Subject: A foldable camera quadcopter for our toy range

Hello,

We sell low-priced flying toys and want to add a foldable camera quadcopter. It is for beginners who carry it in a jacket pocket, fly it in the living room or the garden on a calm, dry day, and watch its picture on their phone. We plan 200,000 a year. It is a cheap product, so cost comes before performance.

Folded, it must fit in 145 x 80 x 60 mm, not counting the loose rotor blades. Ready to fly, it should weigh no more than 120 g. We want 0.12 hours of hover, a little over seven minutes, from a 3.7 V supply at about 14 W. It must also lift a set of clip-on rotor guards of 10 g; it carries nothing else. The user aims the camera by hand, from level to at least 40 degrees down.

Children will want to fly again at once, so a spare battery must go in within seconds and without tools, and never the wrong way round. An empty one should charge from an ordinary 5 V USB port within three hours.

It will hit walls and furniture, and it should survive a drop of 1 m onto a wooden floor. Owners replace broken blades with a small screwdriver. Our service desk must be able to change an arm or a motor.

We are a toy maker with our own moulding shop and assembly benches. Our moulds take one side slide at most. Assembly is by hand with screwdrivers, and nobody there can shim or adjust a drive, so the pieces must set their own positions.

Please send us your proposal.

Kind regards

## Design

## What 120 g and seven minutes ask for

I set a design mass of 95 g. Adding up the pieces gives an estimate nearer 107 g, so I check lift at 107 g, and at 117 g with guards.

- Hover: about 27 g of lift per rotor, or 29 g with guards.
- Full throttle: 40 g per rotor (estimate, to be tested), 160 g in all.
- An arm's root: 0.39 N x 79.5 mm = 31 N mm of bending, and 4.3 N mm of rotor torque about the fold axis.
- Crashes: blades and arms must give way before they break, and no push from above may go through the gear teeth.

## Folding four big rotors into 80 mm

Large, slow rotors save power, because ideal hover power falls as diameter grows. These are about 129 mm across, so the arms must be long.

| Choice | Option | Result |
|---|---|---|
| Folded arms | One level, side by side | With two 10 mm beams abreast, the outer pod reaches 24.8 + 10 + 10.4 = 45 mm from the centre: 90 mm wide, too much |
| | **Two levels, 28.4 mm apart** | 70 mm wide |
| Drive | Same motor, direct | Stalls at 0.56 N mm/A x 4.2 A = 2.4 N mm; hover needs 2.8 |
| | Direct, rotors of half the diameter | About twice the ideal hover power |
| | Brushless | Four three-phase controllers, too dear here |
| | **Brushed motor, geared 6 : 1** | 4.3 N mm at the rotor |
| Motor position | Upright | Can, pinion and walls: 16 + 2.8 + 2.2 = 21 mm instead of 15.3; on two levels the height becomes 63 mm |
| | **Lying in the arm** | 52 mm high |
| Battery | Bare cell behind a door, with a plug on its leads | Fiddly for a child, and the soft cell is unprotected |
| | **Sliding pack** | Swapped by hand |

The front arms fold back on the upper level, and the rear arms fold forward below them. Each turns 125 degrees. Open, the rotors stand about 240 mm apart on the diagonal, with 33 mm between the front and rear discs. The drone stands on the rear pods and on two feet under the front ones.

## A drive that nobody has to adjust

The motor is a 7 x 16 mm coreless can of 17,000 rpm per volt. A 9-tooth pinion turns a 54-tooth crown wheel.

- **Torque needed:** 2.8 N mm at 5,300 rpm in hover and 4.3 N mm at 6,600 rpm at full throttle (estimates).
- **Torque given:** 0.56 x 1.55 A x 6 x 0.88 = 4.6 N mm, before the motor's own friction.
- **Speed given:** the winding has 3.7 V / 4.2 A = 0.88 ohm, so (3.7 - 1.55 x 0.88) x 17,000 / 6 = 6,600 rpm. This leaves nothing for the voltage lost in cell, leads, transistor and shunt, which must be worked out.

Both bronze bushes sit in one tube of the arm, so the cover carries no rotor bearing. The wheel lies under the pinion, teeth up. Thrust lifts its hub against the lower bush, and that sets the mesh. A push from above opens the mesh by 0.1 mm, until the rotor's hub rests on the upper bush.

Wheel and shaft are pressed together on a knurl. The rotor's hub sits on a flat, and a set screw stands in a notch of the shaft so that the hub can't fly off.

## Blades that swing back

Each blade hangs free on a 3 mm post and swings 105 degrees each way. Spin pulls it straight: 0.5 g x 30 mm x (691 rad/s)² = 7 N. The sides of its eye have 6.75 mm², so they carry about 1 MPa. Two screws open a hub for new blades.

## Hinges that hold without a lock

The arm's root turns on a 9 mm hollow journal above and a 5 mm pin below. At the rear these are about 9 mm apart, so lift loads each with 31 / 9 = 3.4 N.

An acetal disc keeps the journal in its ear. Two springy tongues on the disc press wedge teeth into grooves. Each groove lies 1.5 degrees past its stop, so the arm is pressed against the stop. I estimate that an arm starts to move at 14 to 18 N mm, over three times the rotor's torque. This is to be tested, also after long storage, because bent acetal relaxes.

## Battery, boards and leads

A 500 mAh cell rated at 25C can give 12.5 A; full throttle takes 6.5 A. The pack's lower edges are bevelled and run on rails, so upside down it stops at the mouth. Tail first, its grip ribs stop it there. A latch on its lid holds it. It charges through its own USB socket at 0.25 A.

The flight board lies above the pack, screwed to two posts. Each motor's leads run through the arm and up the hollow journal, so folding only twists them. Their plugs are rated at 2 A, against 1.55 A at full throttle. A blocked motor would take 4.2 A, so the controller cuts the motors when one takes over 2 A for 0.2 s.

The video module is taped under the hull, with vents in the belly cover ahead of it and behind it. The camera's ribbon reaches it outside the hull, through a duct in the belly cover. The camera turns on two trunnions, and an O-ring holds its angle.

## Pieces for a moulding shop

At 200,000 a year, a mould for each plastic piece is justified.

| Pieces | Material | Process | Reason, and what it asks |
|---|---|---|---|
| Body, arms, covers, feet, camera, yoke, battery case and lid, button | ABS | Injection moulding | Tough and cheap; walls mostly 1.0 to 1.2 mm, with draft |
| Eye windows | PC | Injection moulding | Clear |
| Blades | PP | Injection moulding | Bends in a crash; edges 0.7 mm thick, so that they fill |
| Hubs, caps, pinions | PA6 | Injection moulding | Tough around screws and press fits |
| Crown wheels, hinge discs | Acetal | Injection moulding | Slides well, springs back |
| Rotor shafts | Stainless steel 420 | Cold heading, hardening, grinding | Hard journal |
| Pads | Foam | Die cutting | Flat shapes |
| Boards | FR4 | Etched, placed and reflowed in panels | All parts on one face |

Window and notch edges lean 3.5 degrees, so the mould halves shut on each other without slides. The button's hole in the tail cover and the set screw's hole in the hub take one slide each. Motors, bushes, cell, lens module, video module, connectors and screws are bought.

## Putting it together, and opening it again

1. Build the four arms with their drives; the rear ones also get their rotors.
2. Tape the video module under the hull, and fit the rear arms with their discs.
3. Screw in the flight board and the tail cover.
4. Stand the front arms in the shelf, then fit the bridge and their discs.
5. Add the nose panel, push in all plugs from above, and close the top shell.
6. Hang the camera, plug in its ribbon, and close the belly cover.
7. Fit the front rotors and slide in the battery.

Service runs backwards. The camera hides two shell screws, and its ribbon runs under the belly cover, so 12 screws come out before the shell lifts.

## Check against the brief

| Target | Verdict |
|---|---|
| 145 x 80 x 60 mm folded | Met: 130 x 70 x 52 mm without blades |
| 120 g | Met by estimate: about 107 g |
| 0.12 h of hover, about 14 W | To be tested: about 3.9 A at 107 g gives 0.128 h and 14.4 W, from a fully drained cell; 0.12 h takes 94 % of the rated charge, and if the cell gives less, it must be larger |
| 10 g of guards | To be tested: 160 / 117 = 1.37 times the weight |
| Camera to 40 degrees down | Met: 45 degrees |
| Picture on the phone | To be tested: sent by Wi-Fi, range not shown |
| Battery swap, one way round | Met: latch, bevels and grip ribs |
| Charge within 3 h | To be tested: 500 / 250 = 2 h, plus the slow end of the charge |
| 1 m drop, walls and furniture | To be tested; arms give way only toward folded, so root and stop must first be worked out for a blow the other way |
| Blades, arms and motors replaceable | Met: all come out once screws are undone; a motor must also be peeled off its adhesive foam pad |
| One slide per mould | Met: one each for tail cover and hub, none elsewhere |
| No adjustment | To be tested: bushes and saddles set the mesh, but the pinion's tips clear the wheel by only 0.08 mm, against which the tolerances must be added up |
| Low cost | Not costed: pieces, moulds and bench time must be, before release |

**Trade-offs, and what stays open:**

- There are 52 screws, which is much bench time for a cheap toy. They buy repair; whether the price bears them is open.
- With guards, hover falls to about 0.11 h, under your 0.12 h. Do you need the full time with guards too? Then the cell must grow.
- The hinge's 0.2 mm of end play lets an arm tip by about 1 degree, and full lift is probably enough to overcome the tongues and do it. If that upsets the flight, the play must shrink.
- Motors come in two hands, told apart by the colours of their leads.
- Folded blades hang loose, and the user tucks them in.

design.py (build123d, millimetres) builds the pieces and their assembly, and ends with product, the parts list, where each made piece names the folder of its shop programs. Part 1 of 3:

FILE: design.py
"""Folding toy camera quadcopter, drawn folded. The nose points to -y, its left side to +x."""
import functools
import math

from build123d import *


# ---- Mouldings and screws ----
WALL, STOUT_WALL = 1.0, 1.2
DRAFT = 1.0
RIB_DRAFT = 0.75
SHUT_OFF = 3.5                  # the lean of windows and notches, beside which the halves of a mould shut on each other
COVE_R = 0.5                    # inside corners: half the wall
PLAY = 0.2                      # on the diameter of moulded pivots
SCREW_D, HEAD_D, HEAD_H = 1.4, 2.7, 1.16  # ST 1.4 pan head
PILOT_D, CLEAR_D, BOSS_D = 1.1, 1.6, 3.2
WELL_D, WELL_BOSS_D = 3.1, 4.9  # counterbore for a screw head, and the boss round it
REGISTER, DOWEL_D, DOWEL_L = 1.0, 1.1, 1.1  # how deep a post's end is centred in its mate; moulded dowels

# ---- Axes ----
POD_X = 24.8
FRONT_POD_Y, FRONT_POD_Z = 51.5, 28.4
REAR_POD = (24.0, -37.7)
FRONT_PIVOT, REAR_PIVOT = (21.8, -28.0), (25.3, 41.8)
FOLD = 125
CAMERA_Y, CAMERA_Z, TILT = -50.6, 14.8, 45
BLADE_SWING = 105

# ---- Top shell: half plans are corners (x, y, radius) from nose to tail ----
PLAN_Z, SHELL_DRAFT = 45.0, 1.5
NOSE_Y, TAIL_Y, WAIST_X = -62.3, 58.5, 19.1
NOSE_PLAN = [(11.5, NOSE_Y, 20), (24.8, -59.5, 2.6), (28.2, -42, 60), (29.7, -20.5, 2.6)]
TAIL_PLAN = [(WAIST_X, 41.5, 4), (13, 47.5, 5), (12.8, TAIL_Y, 2.6)]
SHELL_PLAN = [*NOSE_PLAN, (21.6, -5.5, 25), (WAIST_X, 11, 40), *TAIL_PLAN]
CROWN = [(-66, 41.6), (-51, 45.8), (-37, 48.3), (-21, 49.8), (-6, 50.4), (10, 50.4), (27, 50.0), (44, 49.4), (62, 48.5)]  # (y, z)
CROWN_R, EDGE_R = 95, 1.8
SEAM_Z = 41.6
ARM_GATE_Y, ARM_GATE_Z = -43.2, 38.0  # the opening under each shoulder
GROOVES, GROOVE_W, GROOVE_DEPTH = 19, 0.6, 0.3
GROOVE_START_Y, GROOVE_START_PITCH, GROOVE_PITCH = -7.0, 1.03, 1.3
FACE_X, FACE_TOP, FACE_SAG = 23.5, 40.4, 0.9  # the opening for the nose panel
NOSE_SCREW, MID_SCREW, WAIST_SCREW, TAIL_SCREW = (7, -53), (12, -17), (15.6, 21), (15.6, 53.3)
NOSE_WELL_Z, WAIST_WELL_Z = 33.0, 22.0

# ---- Nose panel and lamps ----
FACE_GROOVES = 17
EYE_X, EYE_Z = 17.1, 35.3
EYE_PLAN = [(-5.5, -1.1, 2), (0, -3.6, 9), (5.5, -1.1, 2), (5.5, 2.8, 1.9), (-5.5, 2.8, 1.9)]
GATE_FLAT = 0.5                 # off each end of a pane, where the stub of its gate has room
EYE_SEAT_Y, EYE_FLOOR_Y, LAMP_SEAT_Y = -59.0, -56.6, -54.7
LAMP_D = 3.0                    # T-1 lamp
TONGUE_X, TONGUE_Y = 4.0, (-61.2, -60.2)

# ---- Hull ----
FLOOR_Z, FLANK_WALL = 7.5, 1.1
HULL_PLAN = [(13.4, -39, 3), (13.4, -29, 3), (WAIST_X + 0.1, -22, 3), (WAIST_X + 0.1, 58.4, 2), (12, 59.7, 3)]
SHELF_Z, SHELF_T = 28.7, 1.3
CHIN_Y = (-45.5, -63.5)         # the chin waves between these, dipping under each eye
CHIN = [(0, 31.2), (4, 31.2), (8, 30.9), (12, 29.7), (16, 28.9), (20, 29.8), (24, 32.4), (28, 33.6), (34, 33.8)]  # (x, z)
FLANK_Y = (-19.0, 33.0)         # the tall part of the hull's side
BLOCK_PLAN = [(32.1, 35.0, 3), (32.1, 50, 3), (27.5, 56.5, 3), (12, 59.3, 3)]
BLOCK_TOP = 19.3
EAR_T, EAR_R = 1.5, 6.3
STOP_T, STOP_H, STOP_TIE_Y = 3.5, 2.9, 51.4  # the stops of the open arms
BRIDGE_SCREW, BRIDGE_SINK = (16.5, -41.5), 0.6  # its posts stand so deep in the bridge
CABLE_SLOT_Y = -9.5

# ---- Belly cover ----
BELLY_Z, LEDGE_T = 2.5, 1.7
BELLY_PLAN = [(5.6, -37, 2), (5.6, -18, 2), (13, -13, 3), (13, 30.5, 3), (17.4, 35, 2), (17.4, 49, 2)]  # its nose is the ribbon's duct
LEDGE_PLAN = [(31.8, 36, 3), (31.8, 48, 3)]
BELLY_SCREWS = [(8.2, -8.5), (14.4, REAR_PIVOT[1])]
LEDGE_RIB_Y = 2.6               # to each side of the pivot
BELLY_VENTS, BELLY_VENT_PITCH, BELLY_VENT_W = 4, 2.8, 1.3
BELLY_VENT_ROWS = [(-5.6, 5), (31, 9)]    # (y, length): air passes over the video module
VIDEO_SIZE, VIDEO_Y, TAPE_T = (20, 26, 2.6), 11.0, 0.5

# ---- Arms: origin under the rotor, +X toward the hinge, +Y outboard ----
POD_R, POD_H, POD_TOP_R, POD_TOP = 10.4, 11.6, 6.4, 15.3
POD_BLEND, POD_EDGE_R = 1.8, 0.5
POD_SLOTS, POD_SLOT_R, POD_SLOT_ARC = 6, 7.2, 22
ARM_HALF, ARM_TOP, ARM_BEVEL = 5.0, 12.8, 2.1
KNEE_X = 24.0                   # the underside rises from here to the root
ROOT_R, JOURNAL_D = 5.8, 9.0
JOURNAL_COVE_R = 0.4            # it lies in the lead-in of the ear's bore
END_PLAY = 0.2                  # downward: the detent's tongues and the thrust hold the root up against its ear, where it is drawn
FRONT = dict(pivot=(FRONT_POD_Y - FRONT_PIVOT[1], FRONT_PIVOT[0] - POD_X), rise=1.9, rise_x=62, root_top=9.4, rib_angle=180,
             rows=[(0, ARM_TOP, 1.6, ARM_HALF), (44, ARM_TOP, 1.6, ARM_HALF), (65, 9.1, 0.8, ARM_HALF), (73, 9.1, 0.8, ARM_HALF), (81, 9.1, 0.8, 2.3)])
REAR = dict(pivot=(math.dist(REAR_PIVOT, REAR_POD), 0), rise=6.6, rise_x=71, root_top=13.1, rib_angle=247,
            rows=[(0, ARM_TOP, 2.0, ARM_HALF), (79.5, ARM_TOP, 1.6, ARM_HALF)])  # rows: (x, top, bevel height, outer side)
ARMS = {"front": FRONT, "rear": REAR}
VENTS, VENT_X, VENT_PITCH, VENT_SIZE = 4, 15.2, 5.0, (2.8, 1.8)
VENT_ROWS = (1.0, -2.2)
GUARD_RIB_R, GUARD_RIB_H = 10.8, 8.0      # the rib that takes a rotor guard is the boss of the pod's screw too
ARM_SCREWS_X, ARM_WELL_H = (35, 66), 2.4
COVER_T, LIP_T, LIP_H = STOUT_WALL, 1.0, 2.2
OUTLETS_X, OUTLET_SIZE = (14.5, 25.2), (4.4, 1.8)  # the downwash passes the motor, and leaves through the cover
PIN_D, PIN_L, PIN_SOCKET_D = 5.0, 3.4, 7.6  # the root's lower bearing
WIRE_WAY, DISC_SCREW_Y = (3.8, 2.2, 0.4), 2.8  # the motor's plug, 3.0 x 1.4, passes through journal and disc
DISC_R, DISC_T, DISC_WEB = 5.6, 1.5, 1.0  # the web lies under the screw heads
KEY_R, KEY_H = 2.9, 0.8         # two keys clock the disc in the journal
TONGUE_SLOT, TONGUE_ARC = (3.0, 3.8), (-97, 2)  # radii, and degrees from the tooth
TONGUE_END = 25                 # degrees from the tooth: the slot runs out to the rim on a slant, past the screw's head
# The detent. The tongues stay bent when their teeth are seated, and hold an arm against its motor's torque until a hand folds it.
# A push on the flank toward the tongue's tip draws the tooth down, so that flank is flatter, and both ways hold alike.
TOOTH_ANGLE, TOOTH_R, TOOTH_TIP, TOOTH_FLANKS = 48, 4.7, 0.4, (45, 30)
DETENT_DEPTH, DETENT_PRELOAD = 0.3, 0.1
DETENT_LEAD = 1.5               # degrees: each groove lies past its stop, so that the tooth presses the arm against it
FOOT_X, FOOT_SPLAY, FOOT_TOP, FOOT_SOLE = -6.7, 2.5, (3.0, 8.0), (1.6, 5.0)
FOOT_PEG = (3.0, 6.0, 3.5)

# ---- Rotor drive: a 716 coreless motor lies under the vents and turns a crown wheel, 6 : 1 ----
MOTOR_D, MOTOR_L, MOTOR_SHAFT_D = 7.0, 16.0, 1.0
MOTOR_X, MOTOR_Z = 11.8, 6.8
MOTOR_PAD = (7, 4, 3)           # squeezed by a third, it keeps the can up in the arm's saddles whatever their fit
MODULE, PINION_TEETH, WHEEL_TEETH, PRESSURE, SHIFT, BACKLASH = 0.3, 9, 54, 20, 0.3, 0.06
PINION_X, PINION_L, PINION_TIP_R, PINION_ROOT_R = 7.2, 2.8, 1.74, 1.07
WHEEL_R, WHEEL_T, WHEEL_HUB_D = (7.8, 8.8), 0.9, 3.4
# The wheel lies under the pinion. Thrust lifts its hub against the lower bush, which sets the mesh, and there it is drawn;
# a push on the rotor opens the mesh by the end play, until the rotor's hub bears on the upper bush.
TIP_CLEARANCE, ROTOR_END_PLAY = 0.08, 0.1
BUSH_BORE, BUSH_D, BUSH_L, BUSH_CRUSH = 1.5, 4.0, 2.0, 0.09
LOWER_BUSH_Z, UPPER_BUSH_Z = 5.8, POD_TOP - BUSH_L  # both in one tube of the arm
SHAFT_D, KNURL_D, SHAFT_Z, SHAFT_L = 1.46, 1.6, 2.0, 19.5
KNURL_L, FLAT_X, FLAT_L = 3.5, 0.55, 5.0
NOTCH_X, NOTCH_W = 0.3, 1.0     # the set screw's point stands in it, so that the hub can't fly off

# ---- Hubs and blades: origin on the rotor axis at the height of the blade eyes ----
EYE_HEIGHT, BLADE_PIN_X, HUB_R = 20.3, 6.2, 3.4
BLADE_EYE_R, BLADE_EYE_T, NECK_HALF, NECK_L = 3.1, 2.25, 2.5, 4.3
HUB_GAP, HUB_PLATE_T, CAP_T, POST_D = 2.5, 1.2, 2.1, 3.0
HUB_BOSS_D, HUB_BOSS_Z, HUB_NECK_Z = 4.0, -3.8, POD_TOP + ROTOR_END_PLAY - EYE_HEIGHT
SET_SCREW_D, SET_SCREW_L, SET_PILOT_D = 1.2, 3, 0.95  # ST 1.2 pan head
BLADE_ROWS = [  # (x, leading y, z, trailing y, z, thickness, camber)
    (3.9, 2.4, 0, -2.4, 0, 2.0, 0.0), (5.6, 2.8, 0.5, -3.1, -0.7, 1.7, 0.1), (7.5, 4.1, 1.4, -5.9, -1.9, 1.3, 0.3),
    (9.6, 5.2, 2.1, -8.2, -2.6, 1.1, 0.6), (12.3, 5.8, 2.6, -8.8, -2.7, 1.0, 0.8), (16, 5.7, 2.7, -8.4, -2.3, 1.0, 0.8),
    (22, 5.3, 2.8, -7.7, -1.6, 0.9, 0.7), (30, 4.9, 2.9, -6.7, -0.7, 0.9, 0.6), (39, 4.4, 3.0, -5.7, 0.3, 0.9, 0.5),
    (49, 3.8, 3.2, -4.5, 1.3, 0.8, 0.4), (59, 3.3, 3.3, -3.3, 2.2, 0.8, 0.3)]
BLADE_L, TIP_RAKE = 57.3, 15
BLADE_LAND = 0.7                # the edges are as thick as the melt needs

# ---- Camera: origin on the tilt axis ----
CAMERA_HALF, CAMERA_R, CAMERA_DEPTH, CAMERA_EDGE_R = 9.3, 6.6, 7.0, 1.1
LENS_D, LENS_RECESS_D, SENSOR_SIZE = 7.0, 8.8, (8.0, 8.0, 3.0)
TRUNNION_D, TRUNNION_X, CAMERA_SCREW_X, CAMERA_SEAT = 4.0, 12.1, 6.3, 3.0
RING_X, RING_R, DRUM_X, DRUM_R = (9.6, 13.3), 6.5, 16.7, 5.6
YOKE_SCREW, BAR_Y, BAR_HALF = (8.0, 8.7), (7.0, 8.8), 1.5
CAMERA_DOWEL, YOKE_DOWEL = (7.0, -4.3), (11.2, 7.6)
FRICTION_X, FRICTION_CORD, RIBBON_Z, RIBBON_HALF = -11.15, 1.0, 3.8, 3.0

# ---- Battery, board and button ----
PACK_HALF, PACK_Y, PACK_Z = 11.5, (0.0, 67.0), (8.6, 20.0)
PACK_KEY = 1.7                  # the bevel of its lower edges: upside down, it stops at the bay's mouth
GRIP_RIBS, GRIP_W = [(61.6, 0.6), (63.6, 0.6), (65.6, 1.0)], 1.1  # (y, height), above and below
CELL_SIZE, CELL_Y = (20, 47, 8), 31.0   # 802045 pouch cell with its protection board
PACK_PAD = (12, 30, 1.6)
LATCH_HALF, LATCH_ROOT_Y, LATCH_BARB_Y, LATCH_BARB_H, LATCH_PRESS = 6.0, 48.0, 58.0, 0.9, 5.5
LATCH_T = 1.7                   # about 4 N on its ribs free the pack
CHARGER_HALF, CHARGER_Y, CHARGER_Z, CHARGER_LEG_Y = 10.2, (56.0, 65.7), 12.0, 61.5
CHARGER_PADS = [(7.2, 57.9), (7.2, 60.7), (7.2, 63.5)]  # the cell's plus, thermistor and minus
USB_SIZE, USB_MOUTH, USB_Y = (7.5, 5.0, 2.5), (6.9, 1.85), CHARGER_Y[1] + 0.7  # USB Micro-B receptacle
PLUG_SIZE, PLUG_Y, PLUG_PITCH = (8.0, 4.0, 4.0), -3.2, 4.0
PLUG_Z = PACK_Z[1] - STOUT_WALL - PLUG_SIZE[2] / 2
TERMINAL_ROOM = 2.0             # across each of the socket's terminals, for the cell's lead and its solder
LUGS_Y, LUG_L, LUG_RAMP = (9.5, 42.0), 1.5, (4.0, 2.6)  # they hold the pack down, and bear the board; the ramp's length and rise
BOARD_Z, BOARD_T, BOARD_Y, BOARD_HALF = 28.0, 0.8, (6.0, 56.0), 13.0
BOARD_SCREW, BOARD_HOLE_D, BOARD_TAIL = (14.4, 31.0), 1.7, (11.5, 46.0)
BAROMETER_AT, FOAM_SIZE, FOAM_WINDOW_D = (8.0, 35.5), (6.5, 6.5, 2), 3.5
LEAD_PITCH, PLUG_TOP = 1.25, 5.0        # PicoBlade sockets
LEAD_D, LEAD_STEP, LEAD_BEND = 0.7, 0.8, 2.6
MOTOR_SOCKET, MOTOR_PLUG, MOTOR_PITCH = (4.2, 4.3, 1.4), (3.0, 3.5), 1.2  # JST ACH, 2 A a contact
MOTOR_SOCKETS = {"front left": (9.9, 17.0, 0), "front right": (-9.9, 17.0, 0), "rear left": (9.9, 23.0, 180), "rear right": (-9.9, 23.0, 180)}
LAMP_SOCKETS = {"left lamp": (9.0, 8.9, 0), "right lamp": (-9.0, 8.9, 0)}
VIDEO_SOCKET, BATTERY_PADS, AERIAL_PAD = (-9.6, 35.6, 90), (2.3, 8.6), (-8.8, 53.6)
SWITCH_SIZE, SWITCH_Y, PLUNGER_L = (4.7, 3.5, 1.7), 53.8, 1.0
BUTTON_D, BUTTON_L, BUTTON_TRAVEL = 4.0, 3.6, 0.3
BUTTON_Y, BUTTON_Z = SWITCH_Y + SWITCH_SIZE[1] / 2 + PLUNGER_L, BOARD_Z + BOARD_T + SWITCH_SIZE[2] / 2

CORNERS = {"front left": (1, "front", "cw", -35, (47, -52)), "front right": (-1, "front", "ccw", -12, (-95, -33)),
           "rear left": (1, "rear", "ccw", 34, (1, 90)), "rear right": (-1, "rear", "cw", -32, (-93, -7))}

FRONT_EAR_Z = FRONT_POD_Z + FRONT["root_top"]
REAR_EAR_Z = REAR["root_top"]
TAIL_SEAM_Z = REAR_EAR_Z + EAR_T
JOURNAL_H = EAR_T + END_PLAY
SHELF_TOP = SHELF_Z + SHELF_T
RATIO = WHEEL_TEETH / PINION_TEETH
WHEEL_Z = MOTOR_Z - PINION_TIP_R - TIP_CLEARANCE
NOTCH_Z = (EYE_HEIGHT - SHAFT_Z - NOTCH_W / 2, EYE_HEIGHT - SHAFT_Z + NOTCH_W / 2)
ON_FLOOR = (Align.CENTER, Align.CENTER, Align.MIN)


# ======== Shapes that many pieces share ========

def tan(degrees):
    return math.tan(math.radians(degrees))


def pair(x, y, *rest):
    """A place and its mirror image on the right side."""
    return [(x, y, *rest), (-x, y, *rest)]


def both_sides(half):
    return [*half, *((-x, y, r) for x, y, r in reversed(half))]


def outline(corners, z=0.0, inset=0.0):
    """A closed wire through anticlockwise corners (x, y, radius), moved inward by inset."""
    points, turns = [Vector(x, y, z) for x, y, _ in corners], []
    for k, (_, _, radius) in enumerate(corners):
        here = points[k]
        come, go = (here - points[k - 1]).normalized(), (points[(k + 1) % len(points)] - here).normalized()
        angle = math.atan2(come.cross(go).Z, come.dot(go))
        inward, way = Vector(0, 0, 1).cross(come + go).normalized(), math.copysign(1, angle)
        here += inward * (inset / math.cos(angle / 2))
        r = max(radius - way * inset, 0.3) if radius else 0
        run = r * math.tan(abs(angle) / 2)
        turns.append((here - come * run, here + inward * (way * r * (1 / math.cos(angle / 2) - 1)), here + go * run, r))
    edges = []
    for turn, following in zip(turns, turns[1:] + turns[:1]):
        if turn[3]:
            edges.append(Edge.make_three_point_arc(*turn[:3]))
        edges.append(Edge.make_line(turn[2], following[0]))
    return Wire(edges)


def prism(corners, z0, z1, inset=0.0, draft=0.0, ref=None):
    """A plan from z0 to z1, at its own size at height ref; a positive draft narrows it upward."""
    if not draft:
        return Solid.extrude(Face(outline(corners, z0, inset)), (0, 0, z1 - z0))
    ref = z0 if ref is None else ref
    return Solid.make_loft([outline(corners, z, inset + tan(draft) * (z - ref)) for z in (z0, z1)], ruled=True)


def oblong(x0, x1, y0, y1, r=0):
    (x0, x1), (y0, y1) = sorted((x0, x1)), sorted((y0, y1))
    return [(x0, y0, r), (x1, y0, r), (x1, y1, r), (x0, y1, r)]


def block(x0, x1, y0, y1, z0, z1):
    return prism(oblong(x0, x1, y0, y1), z0, z1)


def rib(x0, x1, y0, y1, root, tip):
    """A drafted rib, at these sizes at its tip."""
    return prism(oblong(x0, x1, y0, y1), root, tip, draft=math.copysign(RIB_DRAFT, tip - root), ref=tip)


def turned(profile, axis=Axis.Z):
    """A profile of (radius, height) turned about Z, or of (radius, x) about X."""
    points = [(r, 0, h) if axis == Axis.Z else (h, 0, r) for r, h in profile]
    return Solid.revolve(Face(Wire.make_polygon(points)), 360, axis)


def post(d, root, tip, draft=RIB_DRAFT):
    """A drafted round post, d across at its tip."""
    return turned([(0, root), (d / 2 + tan(draft) * abs(tip - root), root), (d / 2, tip), (0, tip)])


def bore(d, z0, z1):
    return post(d, z0, z1, 0)


def pilot(mouth, depth):
    """The hole for a thread-forming screw, with its lead-in; a negative depth runs downward."""
    way, r = math.copysign(1, depth), PILOT_D / 2
    return turned([(0, mouth), (r + 0.15, mouth), (r, mouth + 0.2 * way), (r, mouth + depth), (0, mouth + depth)])


def well(mouth, top):
    """Counterbore and clearance hole for a screw that bears one wall below top."""
    seat = top - WALL
    return turned([(0, mouth), (WELL_D / 2 + tan(RIB_DRAFT) * (seat - mouth), mouth), (WELL_D / 2, seat),
                   (CLEAR_D / 2, seat), (CLEAR_D / 2, top), (0, top)])


def register(seat, depth):
    """The socket, with its lead-in, that centres a screw post's end; a negative depth opens downward."""
    r, mouth = BOSS_D / 2 + 0.05, seat + depth
    return turned([(0, seat), (r, seat), (r, mouth - math.copysign(0.3, depth)), (r + 0.2, mouth), (0, mouth)])


def dowel():
    """A moulded pin that hangs under a seam at z = 0."""
    r = DOWEL_D / 2
    return turned([(0, -DOWEL_L), (r - 0.2, -DOWEL_L), (r, 0.3 - DOWEL_L), (r, 0), (0, 0)])


def across(profile, half=70.0):
    """A side view of (y, z), drawn through from right to left."""
    return Solid.extrude(Face(Wire.make_polygon([(-half, y, z) for y, z in profile])), (2 * half, 0, 0))


def inside_corners(part, where=lambda x, y, z: True):
    """The edges along which two faces of a part meet in a sharp hollow, and whose middles lie where asked."""
    met, corners = {}, []
    for face in part.faces():
        for edge in face.edges():
            if edge not in met:
                met[edge] = face
            elif where(*(middle := edge @ 0.5)):
                this, other = face.normal_at(middle), met[edge].normal_at(middle)
                if this.cross(edge % 0.5).dot(other) > 0.8:
                    corners.append(edge)
    return corners


def arm_place(corner, opened=False):
    """Where an arm's origin lies, folded or open."""
    side, level = CORNERS[corner][:2]
    if level == "front":
        place = Location((side * POD_X, FRONT_POD_Y, FRONT_POD_Z), -90)
    else:
        place = Location((side * REAR_POD[0], REAR_POD[1], 0), math.degrees(math.atan2(REAR_PIVOT[1] - REAR_POD[1], side * (REAR_PIVOT[0] - REAR_POD[0]))))
    hinge = Pos(*pivot(corner))
    return hinge * Rot(0, 0, FOLD * opened * opening(corner)) * hinge.inverse() * place


def pivot(corner):
    side, level = CORNERS[corner][:2]
    x, y = FRONT_PIVOT if level == "front" else REAR_PIVOT
    return side * x, y, FRONT_POD_Z * (level == "front") + ARMS[level]["root_top"] + JOURNAL_H


def opening(corner):
    """+1 if the arm opens anticlockwise, seen from above."""
    side, level = CORNERS[corner][:2]
    return side if level == "rear" else -side


def detent_wedge(tip, root, near, far):
    """The section of a detent's tooth and of its grooves, between two radii on +X."""
    half = TOOTH_TIP / 2
    steep, flat = (half + (root - tip) / tan(flank) for flank in TOOTH_FLANKS)
    return Pos((near + far) / 2, 0) * across([(-half, tip), (half, tip), (flat, root), (-steep, root)], (far - near) / 2)


def hinge_seat(corner):
    """An ear's bore for the journal, and the grooves that hold the arm folded and open."""
    x, y, z = pivot(corner)
    top, r = z - END_PLAY, (JOURNAL_D + PLAY) / 2
    seat = turned([(0, top - EAR_T), (r + 0.3, top - EAR_T), (r, top - EAR_T + 0.3), (r, top), (0, top)])
    groove = detent_wedge(top - DETENT_DEPTH, top, r - 0.5, DISC_R + PLAY)
    turns = [shut + opening(corner) * end for shut in (90 + TOOTH_ANGLE, 270 + TOOTH_ANGLE) for end in (-DETENT_LEAD, FOLD + DETENT_LEAD)]
    return [Pos(x, y) * shape for shape in (seat, *(Rot(0, 0, turn) * groove for turn in turns))]


def pin_bore(low, top):
    """The bearing, with its lead-in, of the pin under an arm's root."""
    r = (PIN_D + PLAY) / 2
    return turned([(0, low), (r - tan(0.5) * (top - low), low), (r, top - 0.3), (r + 0.3, top), (0, top)])


# ======== Body ========

@functools.cache
def shell_skin(inset=0.0, drop=0.0):
    """The body under its arched roof; inset and drop give the faces that lie further in."""
    half, sections = 36, []
    sag = CROWN_R - math.sqrt(CROWN_R ** 2 - half ** 2)
    for y, z in CROWN:
        arch = Edge.make_three_point_arc((half, y, z - drop - sag), (0, y, z - drop), (-half, y, z - drop - sag))
        sides = Wire.make_polygon([arch @ 1, (-half, y, 15), (half, y, 15), arch @ 0], close=False)
        sections.append(Wire([arch, *sides.edges()]))
    with BuildPart() as skin:
        add(prism(both_sides(SHELL_PLAN), 20, 54, inset, SHELL_DRAFT, PLAN_Z))
        add(Solid.make_loft(sections), mode=Mode.INTERSECT)
        fillet(skin.faces().sort_by(Axis.Z)[-1].edges(), EDGE_R - inset)
    return skin.part


def under_chin(lift):
    """All below the shelf and the waved chin, lifted by so much."""
    wave = [*((-x, z) for x, z in CHIN[:0:-1]), *CHIN]
    sections = []
    for y, waved in ((CHIN_Y[1] - 9, 1.5), (CHIN_Y[0], 0), (NOSE_PLAN[-1][1] + 0.5, 0)):
        top = Edge.make_spline([(x, y, SHELF_Z + lift + (z - SHELF_Z) * waved) for x, z in wave], parameters=[x for x, _ in wave])
        sides = Wire.make_polygon([top @ 1, (wave[-1][0], y, -20), (wave[0][0], y, -20), top @ 0], close=False)
        sections.append(Wire([top, *sides.edges()]))
    return Solid.make_loft(sections, ruled=True)


def under_shell(lift=0.0):
    """All below the top shell's rim behind the cheeks."""
    y = NOSE_PLAN[-1][1]
    return across([(ARM_GATE_Y - tan(SHUT_OFF) * (ARM_GATE_Z + 20) - lift, -20), (ARM_GATE_Y - lift, ARM_GATE_Z + lift), (y - 0.5 - lift, ARM_GATE_Z + lift),
                   (y + 3 - lift, SEAM_Z + lift), (90, SEAM_Z + lift), (90, -20)])


def face_opening(inset=0.0):
    """The opening in the nose that the panel fills."""
    corners = [(-FACE_X - 0.8, 22, 0), (FACE_X + 0.8, 22, 0), (FACE_X, FACE_TOP - FACE_SAG, 2.4), (0, FACE_TOP + 0.3, 200), (-FACE_X, FACE_TOP - FACE_SAG, 2.4)]
    return Plane.XZ * prism(corners, 55, 75, inset)


def shell_bosses():
    """Where the top shell's bosses stand, and the height of their ends."""
    return [*pair(*NOSE_SCREW, NOSE_WELL_Z), *pair(*MID_SCREW, FRONT_EAR_Z + EAR_T), *pair(*WAIST_SCREW, WAIST_WELL_Z)]


def make_top_shell():
    with BuildPart() as grooves:
        with BuildSketch(Plane.XY.offset(FACE_TOP - 2)):
            for k in range(-(GROOVES // 2), GROOVES // 2 + 1):
                start, end = k * GROOVE_START_PITCH, k * GROOVE_PITCH
                Polygon((start - GROOVE_W / 3, GROOVE_START_Y), (end - GROOVE_W / 2, NOSE_Y - 1),
                        (end + GROOVE_W / 2, NOSE_Y - 1), (start + GROOVE_W / 3, GROOVE_START_Y), align=None)
        extrude(amount=15, dir=(0, 0, 1))
        add(shell_skin(GROOVE_DEPTH, GROOVE_DEPTH), mode=Mode.SUBTRACT)
    with BuildPart() as inside:
        for x, y, z in shell_bosses():
            add(Pos(x, y) * post(BOSS_D, 52, z, 0.6))
            add(Pos(x, y) * pilot(z, 5), mode=Mode.SUBTRACT)
        add(rib(-TONGUE_X, TONGUE_X, TONGUE_Y[1] + 0.15, TONGUE_Y[1] + 1.35, 46, FACE_TOP - 0.8))
        for side in (1, -1):     # tabs that centre the shell in the hull and the tail cover
            add(rib(side * (WAIST_X - 2.5), side * (WAIST_X - 1.2), 12, 16, 52, SEAM_Z - 1.5))
            add(block(side * (WAIST_X - 1.3), side * WAIST_X, 12.5, 15.5, SEAM_Z + 0.2, 52))
        add(rib(-3, 3, TAIL_Y - 2.6, TAIL_Y - 1.3, 52, SEAM_Z - 1.5))
        add(block(-2.5, 2.5, TAIL_Y - 1.4, TAIL_Y, SEAM_Z + 0.2, 52))
        add(shell_skin(WALL / 2, STOUT_WALL - 0.4), mode=Mode.INTERSECT)
    with BuildPart() as shell:
        add(shell_skin())
        add(shell_skin(WALL, STOUT_WALL), mode=Mode.SUBTRACT)
        add([under_shell(), under_chin(SHELF_T + 0.02), face_opening()], mode=Mode.SUBTRACT)
        add(inside.part)
        add(grooves.part, mode=Mode.SUBTRACT)
    return shell.part


def eye_place(side, y):
    """The frame of an eye, with z pointing forward from y."""
    return Location(Plane((side * EYE_X, y, EYE_Z), (1, 0, 0), (0, -1, 0)))


def nose_band(front, back):
    """The layer of the nose's face between two depths."""
    plan = both_sides([*NOSE_PLAN[:2], (NOSE_PLAN[2][0], NOSE_PLAN[2][1], 0)])
    return prism(plan, 24, 44, front - 0.2) - prism(plan, 22, 46, back - 0.2)


def eye_cup(inset):
    """The cup behind an eye; inset 0 is its outside."""
    depth = EYE_FLOOR_Y - EYE_SEAT_Y
    return [prism(EYE_PLAN, -WALL + inset, 5, inset - 0.95), prism(EYE_PLAN, -depth - WALL + inset, 0, inset - 0.2, -12, 0)]


def make_nose_panel():
    with BuildPart() as cups:
        for side in (1, -1):
            add([eye_place(side, EYE_SEAT_Y) * cup for cup in eye_cup(0)])
            add(eye_place(side, LAMP_SEAT_Y) * post(LAMP_D + 1.8, 1.5, 0))
        add(prism(both_sides([*NOSE_PLAN[:2], (*NOSE_PLAN[2][:2], 0)]), 24, 44, 0.5), mode=Mode.INTERSECT)
    with BuildPart() as panel:
        add(nose_band(0.15, 0.15 + STOUT_WALL))
        add(cups.part)
        add(face_opening(0.1) + block(-FACE_X + 0.2, FACE_X - 0.2, -58, -50, 28, FACE_TOP - 1), mode=Mode.INTERSECT)
        add(block(-30, 30, EYE_SEAT_Y + 1.2, -40, 20, 45) - block(-FACE_X + 0.3, FACE_X - 0.3, -70, -50, 20, 45), mode=Mode.SUBTRACT)
        add(under_chin(SHELF_T + 0.1), mode=Mode.SUBTRACT)
        add(block(-TONGUE_X, TONGUE_X, *TONGUE_Y, CHIN[0][1] + 0.1, FACE_TOP + 0.9))
        for side in (1, -1):
            place = eye_place(side, EYE_SEAT_Y)
            add([place * prism(EYE_PLAN, 0, 5, 0, -DRAFT), place * prism(EYE_PLAN, EYE_SEAT_Y - EYE_FLOOR_Y, 0, 0.75, -12, 0),
                 eye_place(side, LAMP_SEAT_Y) * bore(LAMP_D + 0.1, 0, 3)], mode=Mode.SUBTRACT)
        with BuildSketch(Plane.XZ.offset(-NOSE_Y + 0.05 - GROOVE_DEPTH)):
            with Locations((0, EYE_Z)), GridLocations(GROOVE_PITCH, 0, FACE_GROOVES, 1):
                Rectangle(GROOVE_W, 14)
        extrude(amount=1, mode=Mode.SUBTRACT)
    return panel.part


def make_eye_window():
    with BuildPart() as window:
        with BuildSketch():
            add(Face(outline(EYE_PLAN, 0, 0.03)))
            Rectangle(2 * (EYE_PLAN[2][0] - GATE_FLAT), 10, mode=Mode.INTERSECT)
        extrude(amount=WALL)
    return window.part


def hull_tub(inset=0.0):
    return prism(both_sides(HULL_PLAN), FLOOR_Z + min(inset, WALL), 46, inset, -DRAFT, SEAM_Z)


def above_hull(sink=0.0):
    """All above the hull's rim: the shelf, the tall flanks, the low tail."""
    front, rear = FLANK_Y
    return across([(front - 1 + sink, SHELF_TOP - 0.5), (front + sink, SEAM_Z - sink), (rear - sink, SEAM_Z - sink),
                   (rear + 1.4 - sink, TAIL_SEAM_Z - sink), (100, TAIL_SEAM_Z - sink), (100, 70), (-100, 70), (-100, SHELF_TOP - 0.5)])


def pack_opening(grow=0.0):
    """The battery's way in at the tail: the hull has its lower part, the tail cover its upper."""
    x, low, high = PACK_HALF + 0.25 + grow, FLOOR_Z + WALL - grow, PACK_Z[1] + 0.25 + grow
    wide = x + tan(SHUT_OFF) * (TAIL_SEAM_Z - low)
    corners = [(-x, low, 0), (x, low, 0), (wide, TAIL_SEAM_Z, 0), (x, high, 0), (-x, high, 0), (-wide, TAIL_SEAM_Z, 0)]
    return Plane.XZ * prism(corners, -100, -TAIL_Y + 1.5)


def hull_wells():
    """Each well's place, the height of its mouth and that of its top."""
    return [*pair(*NOSE_SCREW, NOSE_WELL_Z - 3.2, NOSE_WELL_Z), *pair(*MID_SCREW, FLOOR_Z, FRONT_EAR_Z),
            *pair(*WAIST_SCREW, FLOOR_Z, WAIST_WELL_Z), *pair(*TAIL_SCREW, FLOOR_Z, TAIL_SEAM_Z)]


def lug_window(side, y):
    """The opening in the floor, through which a lug's underside and its lead-ins are formed; it widens toward the floor."""
    (run, rise), x, low = LUG_RAMP, PACK_HALF + 0.25, PACK_Z[1] + 0.25
    end, flare = y + run + 0.7, 0.7
    plan = [(side * px, py, 0) for px, py in ((x - 1.85, y - LUG_L - 0.7), (x, y - LUG_L - 0.7), (x, y + run - 2), (x + flare, end), (x - 1.85, end))]
    roof = across([(y - 5, 0), (y + 2 * run, 0), (y + 2 * run, low + 2 * rise), (y, low), (y - 5, low)])
    return prism(plan[::side], FLOOR_Z - 1, low + 1.25 * rise, 0, SHUT_OFF, low) & roof


def key_bevels(shift, y0, y1):
    """What lies outside the bevels of the battery's lower edges; shift moves them outward."""
    x, z = PACK_HALF - PACK_KEY + shift - 0.5, PACK_Z[0] - 0.5
    return [Plane.XZ * prism([(s * x, z, 0), (s * (x + 6), z, 0), (s * (x + 6), z + 6, 0)][::s], -y1, -y0) for s in (1, -1)]


def arm_stop(corner, opened, root, tip):
    """The block that an arm's flank meets at one end of its fold."""
    level = CORNERS[corner][1]
    x, flank = ARMS[level]["pivot"][0], (1 if opened else -1) * -opening(corner)
    near, far = {"front": (7, 12), "rear": (4, 9) if opened else (4.6, 6.6)}[level]
    lean = tan(DRAFT) * (ARMS[level]["rise"] + COVER_T if level == "front" else tip)
    return arm_place(corner, opened) * Pos(0, 0, -FRONT_POD_Z * (level == "front")) * block(
        x - far, x - near, flank * (ARM_HALF - lean + 0.02), flank * (ARM_HALF + (STOP_T if opened else 1.6)), *sorted((root, tip)))


def wall_boss(side, x, y, top):
    """The boss round a screw well, which runs out square into the hull's flank."""
    r, end = WELL_BOSS_D / 2, WAIST_X - 0.9
    plan = [(x - r, y - r, r - 0.1), (end, y - r, 0), (end, y + r, 0), (x - r, y + r, r - 0.1)]
    return prism([(side * px, py, radius) for px, py, radius in plan][::side], FLOOR_Z + WALL - 0.2, top, 0, RIB_DRAFT, top)


def make_hull():
    floor, wall_x = FLOOR_Z + WALL / 2, WAIST_X - 0.9
    pin_top, pin_end = (FRONT_POD_Z + FRONT["rise"] - drop for drop in (END_PLAY, PIN_L))
    with BuildPart() as shelf:
        add(prism(both_sides(NOSE_PLAN), 26, 38, -0.35))
        add(under_chin(SHELF_T), mode=Mode.INTERSECT)
        add(under_chin(0), mode=Mode.SUBTRACT)
    with BuildPart() as rails:  # they key and guide the battery
        add(key_bevels(0.35, LUGS_Y[1] + 6.5, TAIL_Y + 0.3))
        add(block(-PACK_HALF - 2.3, PACK_HALF + 2.3, 0, PACK_Y[1], floor, PACK_Z[0] + PACK_KEY), mode=Mode.INTERSECT)
        add(hull_tub(0.5), mode=Mode.INTERSECT)
    with BuildPart() as hull:
        add(hull_tub())
        fillet(hull.faces().sort_by(Axis.Z)[0].edges(), 1.2)
        add(above_hull(), mode=Mode.SUBTRACT)
        add([shelf.part, prism(both_sides(BLOCK_PLAN), REAR_EAR_Z, TAIL_SEAM_Z)])
        fillet(inside_corners(hull.part, lambda x, y, z: abs(z - SHELF_Z) < 0.01), COVE_R)
        add(hull_tub(FLANK_WALL), mode=Mode.SUBTRACT)
        # Wells, posts, guides, stops and slots
        add([Pos(x, y) * post(WELL_BOSS_D, mouth + 0.5, top) for x, y, mouth, top in hull_wells() if y < 0])
        add([Pos(x, y) * post(BOSS_D, floor, BOARD_Z) for x, y in pair(*BOARD_SCREW)])
        for s in (1, -1):
            add([wall_boss(s, *WAIST_SCREW, WAIST_WELL_Z),
                 rib(s * BOARD_SCREW[0], s * wall_x, BOARD_SCREW[1] - 0.5, BOARD_SCREW[1] + 0.5, floor + 0.3, BOARD_Z - 0.3)])
        fillet(inside_corners(hull.part, lambda x, y, z: WAIST_SCREW[1] - WELL_BOSS_D < y < FLANK_Y[1] and floor + 1 < z < WAIST_WELL_Z - 2), COVE_R + 0.1)
        fillet(inside_corners(hull.part, lambda x, y, z: abs(z - FLOOR_Z - WALL) < 0.01), COVE_R)
        add(pack_opening(), mode=Mode.SUBTRACT)
        add(rails.part)
        add([Pos(x, y) * post(WELL_BOSS_D, floor, TAIL_SEAM_Z + REGISTER) for x, y in pair(*TAIL_SCREW)])
        add([Pos(x, y) * post(BOSS_D, SHELF_Z + 0.5, FRONT_EAR_Z + BRIDGE_SINK) for x, y in pair(*BRIDGE_SCREW)])
        add([Pos(x, y) * post(BOSS_D, floor, BELLY_Z + ARM_WELL_H) for screw in BELLY_SCREWS for x, y in pair(*screw)])
        add([Pos(x, y + CAMERA_Y) * post(BOSS_D, SHELF_Z + 0.5, CAMERA_Z + BAR_HALF) for x, y in pair(*YOKE_SCREW)])
        add([Pos(x, y) * post(PIN_SOCKET_D, SHELF_TOP - 0.5, end) for x, y in pair(*FRONT_PIVOT) for end in (pin_top, pin_end)])
        for s in (1, -1):
            add([rib(s * TAIL_SCREW[0], s * wall_x, TAIL_SCREW[1] - 2.1, TAIL_SCREW[1] + 2.1, floor + 0.3, TAIL_SEAM_Z - 0.2),
                 block(s * BRIDGE_SCREW[0], s * FRONT_PIVOT[0] + s, BRIDGE_SCREW[1] - 0.8, BRIDGE_SCREW[1] + 0.8, SHELF_TOP - 0.5, SHELF_TOP + STOP_H),
                 block(s * (WAIST_X - 0.8), s * (REAR_PIVOT[0] - 0.8), STOP_TIE_Y - 0.8, STOP_TIE_Y + 0.8, REAR_EAR_Z - STOP_H, REAR_EAR_Z + 0.5),
                 *(rib(s * (PACK_HALF - 1), s * (PACK_HALF + 1.8), y - LUG_L, y + LUG_RAMP[0], floor, PACK_Z[1] + LUG_RAMP[1] + 1) for y in LUGS_Y),
                 *(rib(s * (PACK_HALF + 0.4), s * (PACK_HALF + 1.5), y - 1, y + 1, PACK_Z[1] + 3, BOARD_Z) for y in LUGS_Y),
                 rib(s * (PLUG_SIZE[0] / 2 - 1), s * (PLUG_SIZE[0] / 2 + 1), 2 * PLUG_Y + 0.2, -0.2, floor, PLUG_Z + 1)])
        add([arm_stop(c, True, SHELF_TOP - 0.5, SHELF_TOP + STOP_H) for c in ("front left", "front right")])
        add([prism(oblong(s * (WAIST_X - 0.2), s * (POD_X - ARM_HALF - 0.02), FLANK_Y[0] + 2, FLANK_Y[0] + 6), SHELF_TOP + 2, SEAM_Z, 0, -DRAFT, FRONT_POD_Z)
             for s in (1, -1)])
        add([arm_stop(c, opened, REAR_EAR_Z + 0.5, REAR_EAR_Z - STOP_H) for c in ("rear left", "rear right") for opened in (False, True)])
        # The feet of guides and cradle, the roots of the rear ears with their stops, and those of the camera's posts
        fillet(inside_corners(hull.part, lambda x, y, z: abs(z - FLOOR_Z - WALL) < 0.01 and y < LUGS_Y[1] + 5
                              or REAR_EAR_Z - STOP_H + 1 < z < REAR_EAR_Z + 0.1 and abs(x) > wall_x and REAR_PIVOT[1] - 4.8 < y < STOP_TIE_Y - 0.3
                              or abs(z - SHELF_Z) < 0.01 and y < HULL_PLAN[0][1]), COVE_R)
        add([Pos(x, y) * well(mouth - 1.5, top) for x, y, mouth, top in hull_wells()], mode=Mode.SUBTRACT)
        add([*(Pos(x, y) * pilot(BOARD_Z, -4.5) for x, y in pair(*BOARD_SCREW)),
             *(Pos(x, y) * pilot(FRONT_EAR_Z + BRIDGE_SINK, -5) for x, y in pair(*BRIDGE_SCREW)),
             *(Pos(x, y) * register(TAIL_SEAM_Z, REGISTER) for x, y in pair(*TAIL_SCREW)),
             *(Pos(x, y) * pin_bore(pin_end, pin_top) for x, y in pair(*FRONT_PIVOT)),
             *(Pos(x, y) * pilot(BELLY_Z + ARM_WELL_H, 4) for screw in BELLY_SCREWS for x, y in pair(*screw)),
             *(Pos(x, y + CAMERA_Y) * pilot(CAMERA_Z + BAR_HALF, 4.5) for x, y in pair(*YOKE_SCREW)),
             *hinge_seat("rear left"), *hinge_seat("rear right"), *(lug_window(s, y) for s in (1, -1) for y in LUGS_Y),
             block(-PLUG_SIZE[0] / 2 + 0.02, PLUG_SIZE[0] / 2 - 0.02, PLUG_Y - PLUG_SIZE[1] / 2, PLUG_Y + PLUG_SIZE[1] / 2, PLUG_Z - PLUG_SIZE[2] / 2, PLUG_Z + 2),
             prism(oblong(-4.5, 4.5, CABLE_SLOT_Y - 2, CABLE_SLOT_Y + 2, 1), FLOOR_Z - 1, FLOOR_Z + 2),
             block(-TONGUE_X - 0.1, TONGUE_X + 0.1, TONGUE_Y[0] - 0.1, TONGUE_Y[1] + 0.1, SHELF_Z, EYE_Z)], mode=Mode.SUBTRACT)
    return hull.part


def tail_skin(inset=0.0):
    """The tail between the front rotors' pods, and the blocks over the rear hinges."""
    return [prism(both_sides([(WAIST_X, 25, 0), *TAIL_PLAN]), 5, SEAM_Z + 3, inset, SHELL_DRAFT, PLAN_Z),
            prism(both_sides(BLOCK_PLAN), 5, BLOCK_TOP - inset, inset, SHELL_DRAFT, TAIL_SEAM_Z)]


def under_tail(lift=0.0):
    """All below the tail cover and ahead of its seam with the hull's flanks."""
    y = FLANK_Y[1] + 0.05 + lift
    return [block(-70, 70, -30, 100, -20, TAIL_SEAM_Z + lift),
            across([(-30, 0), (y + 1.4, 0), (y + 1.4, TAIL_SEAM_Z), (y, SEAM_Z), (y, SEAM_Z + 5), (-30, SEAM_Z + 5)])]


def make_tail_cover():
    tower, blocks = tail_skin()
    with BuildPart() as cover:
        add(blocks)
        fillet(cover.faces().sort_by(Axis.Z)[-1].edges(), 1.1)
        add(tower)
        add([*tail_skin(WALL), *under_tail(), pack_opening(), block(-30, 30, 0, 70, SEAM_Z, 50)], mode=Mode.SUBTRACT)
        add([Pos(x, y) * post(BOSS_D, BLOCK_TOP - WALL / 2, TAIL_SEAM_Z) for x, y in pair(*TAIL_SCREW)])
        fillet(inside_corners(cover.part), COVE_R)
        add([Pos(x, y) * pilot(TAIL_SEAM_Z, 3.7) for x, y in pair(*TAIL_SCREW)], mode=Mode.SUBTRACT)
        with BuildSketch(Plane.XZ.offset(-TAIL_Y - 2)):
            with Locations((0, BUTTON_Z)):
                Circle((BUTTON_D + PLAY) / 2)
        extrude(amount=4, mode=Mode.SUBTRACT)
    return cover.part


def make_hinge_bridge():
    (x, y), (fx, fy), (mx, my) = FRONT_PIVOT, BRIDGE_SCREW, MID_SCREW
    with BuildPart() as bridge:
        with BuildSketch(Plane.XY.offset(FRONT_EAR_Z)):
            add(Face(outline(both_sides([(fx + 1.5, fy - 2.6, 2.4), (x + 2.5, y - 4, 0), (x, y + 4.5, 0), (mx + 1.5, my + 2.8, 2.6)]))))
            with Locations(*pair(x, y)):
                Circle(EAR_R)
            with Locations(*pair(fx, fy)):
                Circle(BOSS_D / 2 + 1.3)
            add(Face(outline(both_sides([(fx - 3.5, fy + 1.5, 2), (fx - 3.5, y, 2), (mx - 3.5, my - 1.5, 2)]))), mode=Mode.SUBTRACT)
        extrude(amount=EAR_T)
        add([*hinge_seat("front left"), *hinge_seat("front right")], mode=Mode.SUBTRACT)
        with Locations(*pair(fx, fy)):
            add(register(FRONT_EAR_Z + BRIDGE_SINK, -BRIDGE_SINK), mode=Mode.SUBTRACT)
        with Locations(*pair(fx, fy, FRONT_EAR_Z + EAR_T), *pair(mx, my, FRONT_EAR_Z + EAR_T)):
            Hole(CLEAR_D / 2)
    return bridge.part


def make_belly_cover():
    floor, top, pin_top = BELLY_Z + WALL, BELLY_Z + ARM_WELL_H, REAR["rise"] - END_PLAY
    (x, y), (front_screw, rear_screw) = REAR_PIVOT, BELLY_SCREWS
    with BuildPart() as belly:
        add(prism(both_sides(LEDGE_PLAN), BELLY_Z, BELLY_Z + LEDGE_T))
        fillet(belly.faces().sort_by(Axis.Z)[-1].edges(), 0.6)
        add(prism(both_sides(BELLY_PLAN), BELLY_Z, FLOOR_Z, 0, DRAFT, FLOOR_Z))
        # Bearings, ribs, wells and the ribbon's way in
        add([rib(s * (BELLY_PLAN[-1][0] - 0.5), s * (x - 1), y + dy - 0.6, y + dy + 0.6, floor, pin_top - 0.2) for s in (1, -1) for dy in (-LEDGE_RIB_Y, LEDGE_RIB_Y)])
        add(prism(both_sides(BELLY_PLAN), floor, FLOOR_Z + 1, WALL, -DRAFT, FLOOR_Z), mode=Mode.SUBTRACT)
        add([*(Pos(*at) * post(PIN_SOCKET_D, floor, pin_top) for at in pair(x, y)), *(Pos(*at) * post(WELL_BOSS_D, floor - 0.5, top) for at in pair(*front_screw)),
             *(Pos(*at) * post(WELL_BOSS_D, floor - 0.5, top + REGISTER) for at in pair(*rear_screw))])
        fillet(inside_corners(belly.part, lambda px, py, pz: abs(px) > BELLY_PLAN[-1][0] - 0.5 and abs(py - y) < PIN_SOCKET_D / 2 and pz < pin_top - 0.5), COVE_R)
        fillet(inside_corners(belly.part, lambda px, py, pz: abs(pz - floor) < 0.1), COVE_R)
        add([rib(-RIBBON_HALF - 0.4, RIBBON_HALF + 0.4, BELLY_PLAN[0][1] - 1, BELLY_PLAN[0][1] + 2, FLOOR_Z + 1, top),
             *(Pos(*at) * pin_bore(BELLY_Z, pin_top) for at in pair(x, y)), *(Pos(*at) * register(top, REGISTER) for at in pair(*rear_screw))], mode=Mode.SUBTRACT)
        with Locations(*pair(*front_screw), *pair(*rear_screw)):
            add(well(BELLY_Z, top), mode=Mode.SUBTRACT)
        with BuildSketch(Plane.XY.offset(BELLY_Z)):
            for row, length in BELLY_VENT_ROWS:
                with Locations((0, row)), GridLocations(BELLY_VENT_PITCH, 0, BELLY_VENTS, 1):
                    SlotOverall(length, BELLY_VENT_W, rotation=90)
        extrude(amount=WALL, mode=Mode.SUBTRACT)
    return belly.part


# ======== Arms ========

def arm_skin(level, inset=0.0, sole=False, cove=0.0):
    """Pod, beam and root drum, running on below the underside; with sole, the pod ends there in its rounded edge; cove rounds the room inside."""
    arm, low = ARMS[level], -2.0
    side = lambda half, z: half - tan(DRAFT) * z
    foot, blend = 0 if sole else low, POD_BLEND - inset
    profile = [(0, foot, 0), (side(POD_R, foot) - inset, foot, POD_EDGE_R * sole), (side(POD_R, POD_H) - inset, POD_H - 0.4 * inset, blend),
               (POD_TOP_R - 0.4 * inset, POD_TOP - inset, blend), (0, POD_TOP - inset, 0)]
    pod = Solid.revolve(Face(Plane.XZ * outline(profile)), 360, Axis.Z)
    sections = []
    for x, top, bevel, outer in arm["rows"]:
        corners = [(-side(ARM_HALF, low), low), (side(outer, low), low), (side(outer, top - bevel), top - bevel),
                   (outer - 0.2 - ARM_BEVEL * min(bevel / 1.6, 1), top), (-ARM_HALF + 1, top), (-side(ARM_HALF, top - 0.8), top - 0.8)]
        if cove:
            corners[-2:] = [(-side(ARM_HALF, top), top)]
        sections.append(Plane.YZ.offset(x) * outline([(y, z - inset * (z == low), cove + inset if cove and z > low else 0) for y, z in corners], 0, inset))
    profile = [(0, low, 0), (side(ROOT_R, low - arm["rise"]) - inset, low, 0),
               (side(ROOT_R, arm["root_top"] - arm["rise"]) - inset, arm["root_top"] - inset, cove), (0, arm["root_top"] - inset, 0)]
    drum = Solid.revolve(Face(Plane.XZ * outline(profile)), 360, Axis.Z)
    return pod.fuse(Solid.make_loft(sections, ruled=True), Pos(*arm["pivot"]) * drum)


def underside(level, x):
    arm = ARMS[level]
    return arm["rise"] * min(max((x - KNEE_X) / (arm["rise_x"] - KNEE_X), 0), 1)

def under_arm(level, lift=0.0):
    """All below an arm's underside, lifted by so much."""
    side = [(x, -50, underside(level, x) + lift) for x in (-50, KNEE_X, ARMS[level]["rise_x"], 130)]
    return Solid.extrude(Face(Wire.make_polygon([*side, (130, -50, -40), (-50, -50, -40)])), (0, 100, 0))


def motor_seat():
    """The room for the 716 can, its shaft and its leads: a light push fit between the saddles of arm and cover."""
    end = MOTOR_X + MOTOR_L + 0.15
    r = MOTOR_D / 2 - 0.02
    return Pos(0, 0, MOTOR_Z) * turned([(0, MOTOR_X - 1), (2.5, MOTOR_X - 1), (2.5, MOTOR_X), (r, MOTOR_X), (r, end), (2.7, end), (2.7, end + 1), (0, end + 1)], Axis.X)


def saddles(half, root, tip):
    return [rib(x - 0.75, x + 0.75, -half, half, root, tip) for x in (MOTOR_X, MOTOR_X + MOTOR_L + 0.15)]


def bush_seat(mouth, floor):
    """An eight-sided socket with a lead-in: the bush crushes its flats, and the boss isn't strained."""
    way, r = math.copysign(1, floor - mouth), BUSH_D / 2
    with BuildPart() as seat:
        with BuildSketch(Plane.XY.offset(mouth)):
            RegularPolygon(r - BUSH_CRUSH / 2, 8, major_radius=False, rotation=22.5)
        extrude(amount=floor - mouth)
        add(turned([(0, mouth), (r + 0.3, mouth), (r - 0.1, mouth + 0.4 * way), (0, mouth + 0.4 * way)]))
    return seat.part


def arm_screws(level):
    """The places of a cover's three screws, on its underside: in the guard rib, behind the motor, and by the root."""
    return [Rot(0, 0, ARMS[level]["rib_angle"]) * Pos(GUARD_RIB_R, 0), *(Pos(x, 0, underside(level, x)) for x in ARM_SCREWS_X)]


def guard_rib():
    r, foot = BOSS_D / 2, WELL_BOSS_D / 2
    return turned([(0, ARM_WELL_H), (foot, ARM_WELL_H), (foot, ARM_WELL_H + 1), (r, ARM_WELL_H + 2.4), (r - 0.06, GUARD_RIB_H - 0.5), (r - 0.5, GUARD_RIB_H), (0, GUARD_RIB_H)])


def ear_notch(top=ARM_WELL_H):
    """Under the guard rib, for the cover's ear."""
    half = WELL_BOSS_D / 2 + 0.1
    return block(-half, half, -half, half, 0, top)


def arm_body(level):
    arm = ARMS[level]
    x, y = arm["pivot"]
    top, r, screws = arm["root_top"] + JOURNAL_H, JOURNAL_D / 2, arm_screws(level)
    with BuildPart() as inside:
        add(saddles(ARM_HALF, ARM_TOP, MOTOR_Z + 0.1))
        add(post(BUSH_D + 2, POD_TOP, LOWER_BUSH_Z))
        add([Pos(screw, 0) * post(BOSS_D, ARM_TOP, underside(level, screw) + ARM_WELL_H) for screw in ARM_SCREWS_X])
        add([rib(x - 1.5, x + 1.5, y + s * (WIRE_WAY[1] / 2 + 0.2), y + s * ROOT_R, arm["root_top"], top - 4.2) for s in (1, -1)])
        add(arm_skin(level, WALL / 2), mode=Mode.INTERSECT)
    with BuildPart() as body:
        add([arm_skin(level), screws[0] * guard_rib()])
        add([arm_skin(level, WALL, cove=COVE_R + 0.2), under_arm(level, COVER_T), screws[0] * ear_notch()], mode=Mode.SUBTRACT)
        add(inside.part)
        fillet(inside_corners(body.part, lambda px, py, pz: pz > MOTOR_Z + 0.5 and (MOTOR_X - 1 < px < x - ROOT_R - 2 or pz > ARM_TOP + 1)), COVE_R)
        add(motor_seat(), mode=Mode.SUBTRACT)
        add([place * pilot(ARM_WELL_H, 3.8) for place in screws], mode=Mode.SUBTRACT)
        with Locations((x, y)):
            add(turned([(0, top - JOURNAL_H), (r, top - JOURNAL_H), (r, top - 0.3), (r - 0.3, top), (0, top)]))
        fillet(inside_corners(body.part, lambda px, py, pz: abs(pz - arm["root_top"]) < 0.01 and px > x - ROOT_R + 0.5), JOURNAL_COVE_R)
        with Locations((x, y)):
            add([Pos(0, s * DISC_SCREW_Y) * pilot(top, -4.2) for s in (1, -1)], mode=Mode.SUBTRACT)
        with BuildSketch(Plane((x, y, top))):
            Rectangle(JOURNAL_D, WIRE_WAY[1])
            Circle(KEY_R + 0.05, mode=Mode.INTERSECT)
        extrude(amount=-4, mode=Mode.SUBTRACT)
        add([bush_seat(POD_TOP, UPPER_BUSH_Z), bush_seat(LOWER_BUSH_Z, LOWER_BUSH_Z + BUSH_L),
             post(BUSH_D - 1.1, LOWER_BUSH_Z, UPPER_BUSH_Z)], mode=Mode.SUBTRACT)
        with BuildSketch(Plane.XY.offset(POD_H)):
            for k in range(POD_SLOTS):
                middle = 360 * (k + 0.5) / POD_SLOTS
                SlotArc(Edge.make_circle(POD_SLOT_R, start_angle=middle - POD_SLOT_ARC / 2, end_angle=middle + POD_SLOT_ARC / 2), 1.0)
        extrude(amount=POD_TOP - POD_H, mode=Mode.SUBTRACT)
        with BuildSketch(Plane.XY.offset(ARM_TOP)):
            with Locations(*((VENT_X + k * VENT_PITCH, row) for k in range(VENTS) for row in VENT_ROWS)):
                SlotOverall(*VENT_SIZE)
        extrude(amount=-WALL - 0.1, mode=Mode.SUBTRACT)
    return body.part


def arm_cover(level):
    arm, screws = ARMS[level], arm_screws(level)
    (x, y), rise = arm["pivot"], arm["rise"]
    lip, ring, collar, run = ARM_HALF - WALL - 0.2, POD_R - WALL - 0.12, ROOT_R - WALL - 0.12, x - ROOT_R - 1
    with BuildPart() as lips:  # they centre the cover in pod, beam and root, and stiffen it
        with BuildSketch():
            Circle(ring)
            Rectangle(run, 2 * lip, align=(Align.MIN, Align.CENTER))
            Circle(ring - LIP_T, mode=Mode.SUBTRACT)
            Rectangle(x, 2 * (lip - LIP_T), align=(Align.MIN, Align.CENTER), mode=Mode.SUBTRACT)
            with Locations((x, y)):
                Circle(collar)
                Circle(collar - LIP_T, mode=Mode.SUBTRACT)
        extrude(amount=ARM_TOP)
        add(under_arm(level, COVER_T + LIP_H), mode=Mode.INTERSECT)
        add(saddles(lip - 0.1, 0, MOTOR_Z - 1.8))
        add(motor_seat(), mode=Mode.SUBTRACT)
        add([block(s - 2.4, s + 2.4, -lip + 0.3, lip - 0.3, 0, underside(level, s) + ARM_WELL_H) for s in ARM_SCREWS_X])
        if level == "front":
            add(rib(-ring, FOOT_X + 2.7, -4.2, 4.2, 0, FOOT_PEG[2]) & bore(2 * ring - 0.1, 0, POD_H))
        add(under_arm(level, WALL / 2), mode=Mode.SUBTRACT)
    with BuildPart() as ear:
        with BuildSketch():
            Circle(WELL_BOSS_D / 2)
            Rectangle(GUARD_RIB_R - ring + 0.6, WELL_BOSS_D, align=(Align.MAX, Align.CENTER))
        extrude(amount=ARM_WELL_H)
    with BuildPart() as cover:
        add(arm_skin(level, sole=True))
        add(under_arm(level, COVER_T), mode=Mode.INTERSECT)
        add(under_arm(level), mode=Mode.SUBTRACT)
        add([lips.part, screws[0] * ear.part])
        with Locations((x, y, rise)):  # the hollow pin
            r = PIN_D / 2
            add(turned([(0, -PIN_L), (r - 0.4, -PIN_L), (r - tan(0.5) * PIN_L, 0.4 - PIN_L), (r, 0), (0, 0)]))
            add(post(PIN_D - 2 * STOUT_WALL, COVER_T, WALL - PIN_L), mode=Mode.SUBTRACT)
        add([place * well(-1, ARM_WELL_H) for place in screws], mode=Mode.SUBTRACT)
        with BuildSketch():
            with Locations(*((outlet, 0) for outlet in OUTLETS_X)):
                SlotOverall(*OUTLET_SIZE, rotation=90)
        extrude(amount=2 * COVER_T, mode=Mode.SUBTRACT)
        if level == "front":
            with BuildSketch(Plane((FOOT_X, 0, 0))):
                RectangleRounded(FOOT_PEG[0] + 0.1, FOOT_PEG[1] + 0.1, 0.7)
            extrude(amount=FOOT_PEG[2], mode=Mode.SUBTRACT)
    return cover.part


@functools.cache
def make_front_left_arm():
    return arm_body("front")


def make_front_right_arm():
    return mirror(make_front_left_arm(), Plane.XZ)


@functools.cache
def make_rear_right_arm():
    return arm_body("rear")


def make_rear_left_arm():
    return mirror(make_rear_right_arm(), Plane.XZ)


@functools.cache
def make_front_left_cover():
    return arm_cover("front")


def make_front_right_cover():
    return mirror(make_front_left_cover(), Plane.XZ)


@functools.cache
def make_rear_right_cover():
    return arm_cover("rear")


def make_rear_left_cover():
    return mirror(make_rear_right_cover(), Plane.XZ)


def make_foot():
    w, t, h = FOOT_PEG
    with BuildPart() as foot:
        with BuildSketch():
            RectangleRounded(*FOOT_TOP, 0.7)
        with BuildSketch(Plane((-FOOT_SPLAY, 0, -FRONT_POD_Z))):
            RectangleRounded(*FOOT_SOLE, 0.6)
        loft()
        with BuildSketch():
            RectangleRounded(w, t, 0.7)
        extrude(amount=h)
        chamfer(foot.faces().sort_by(Axis.Z)[-1].edges(), 0.3)
    return foot.part
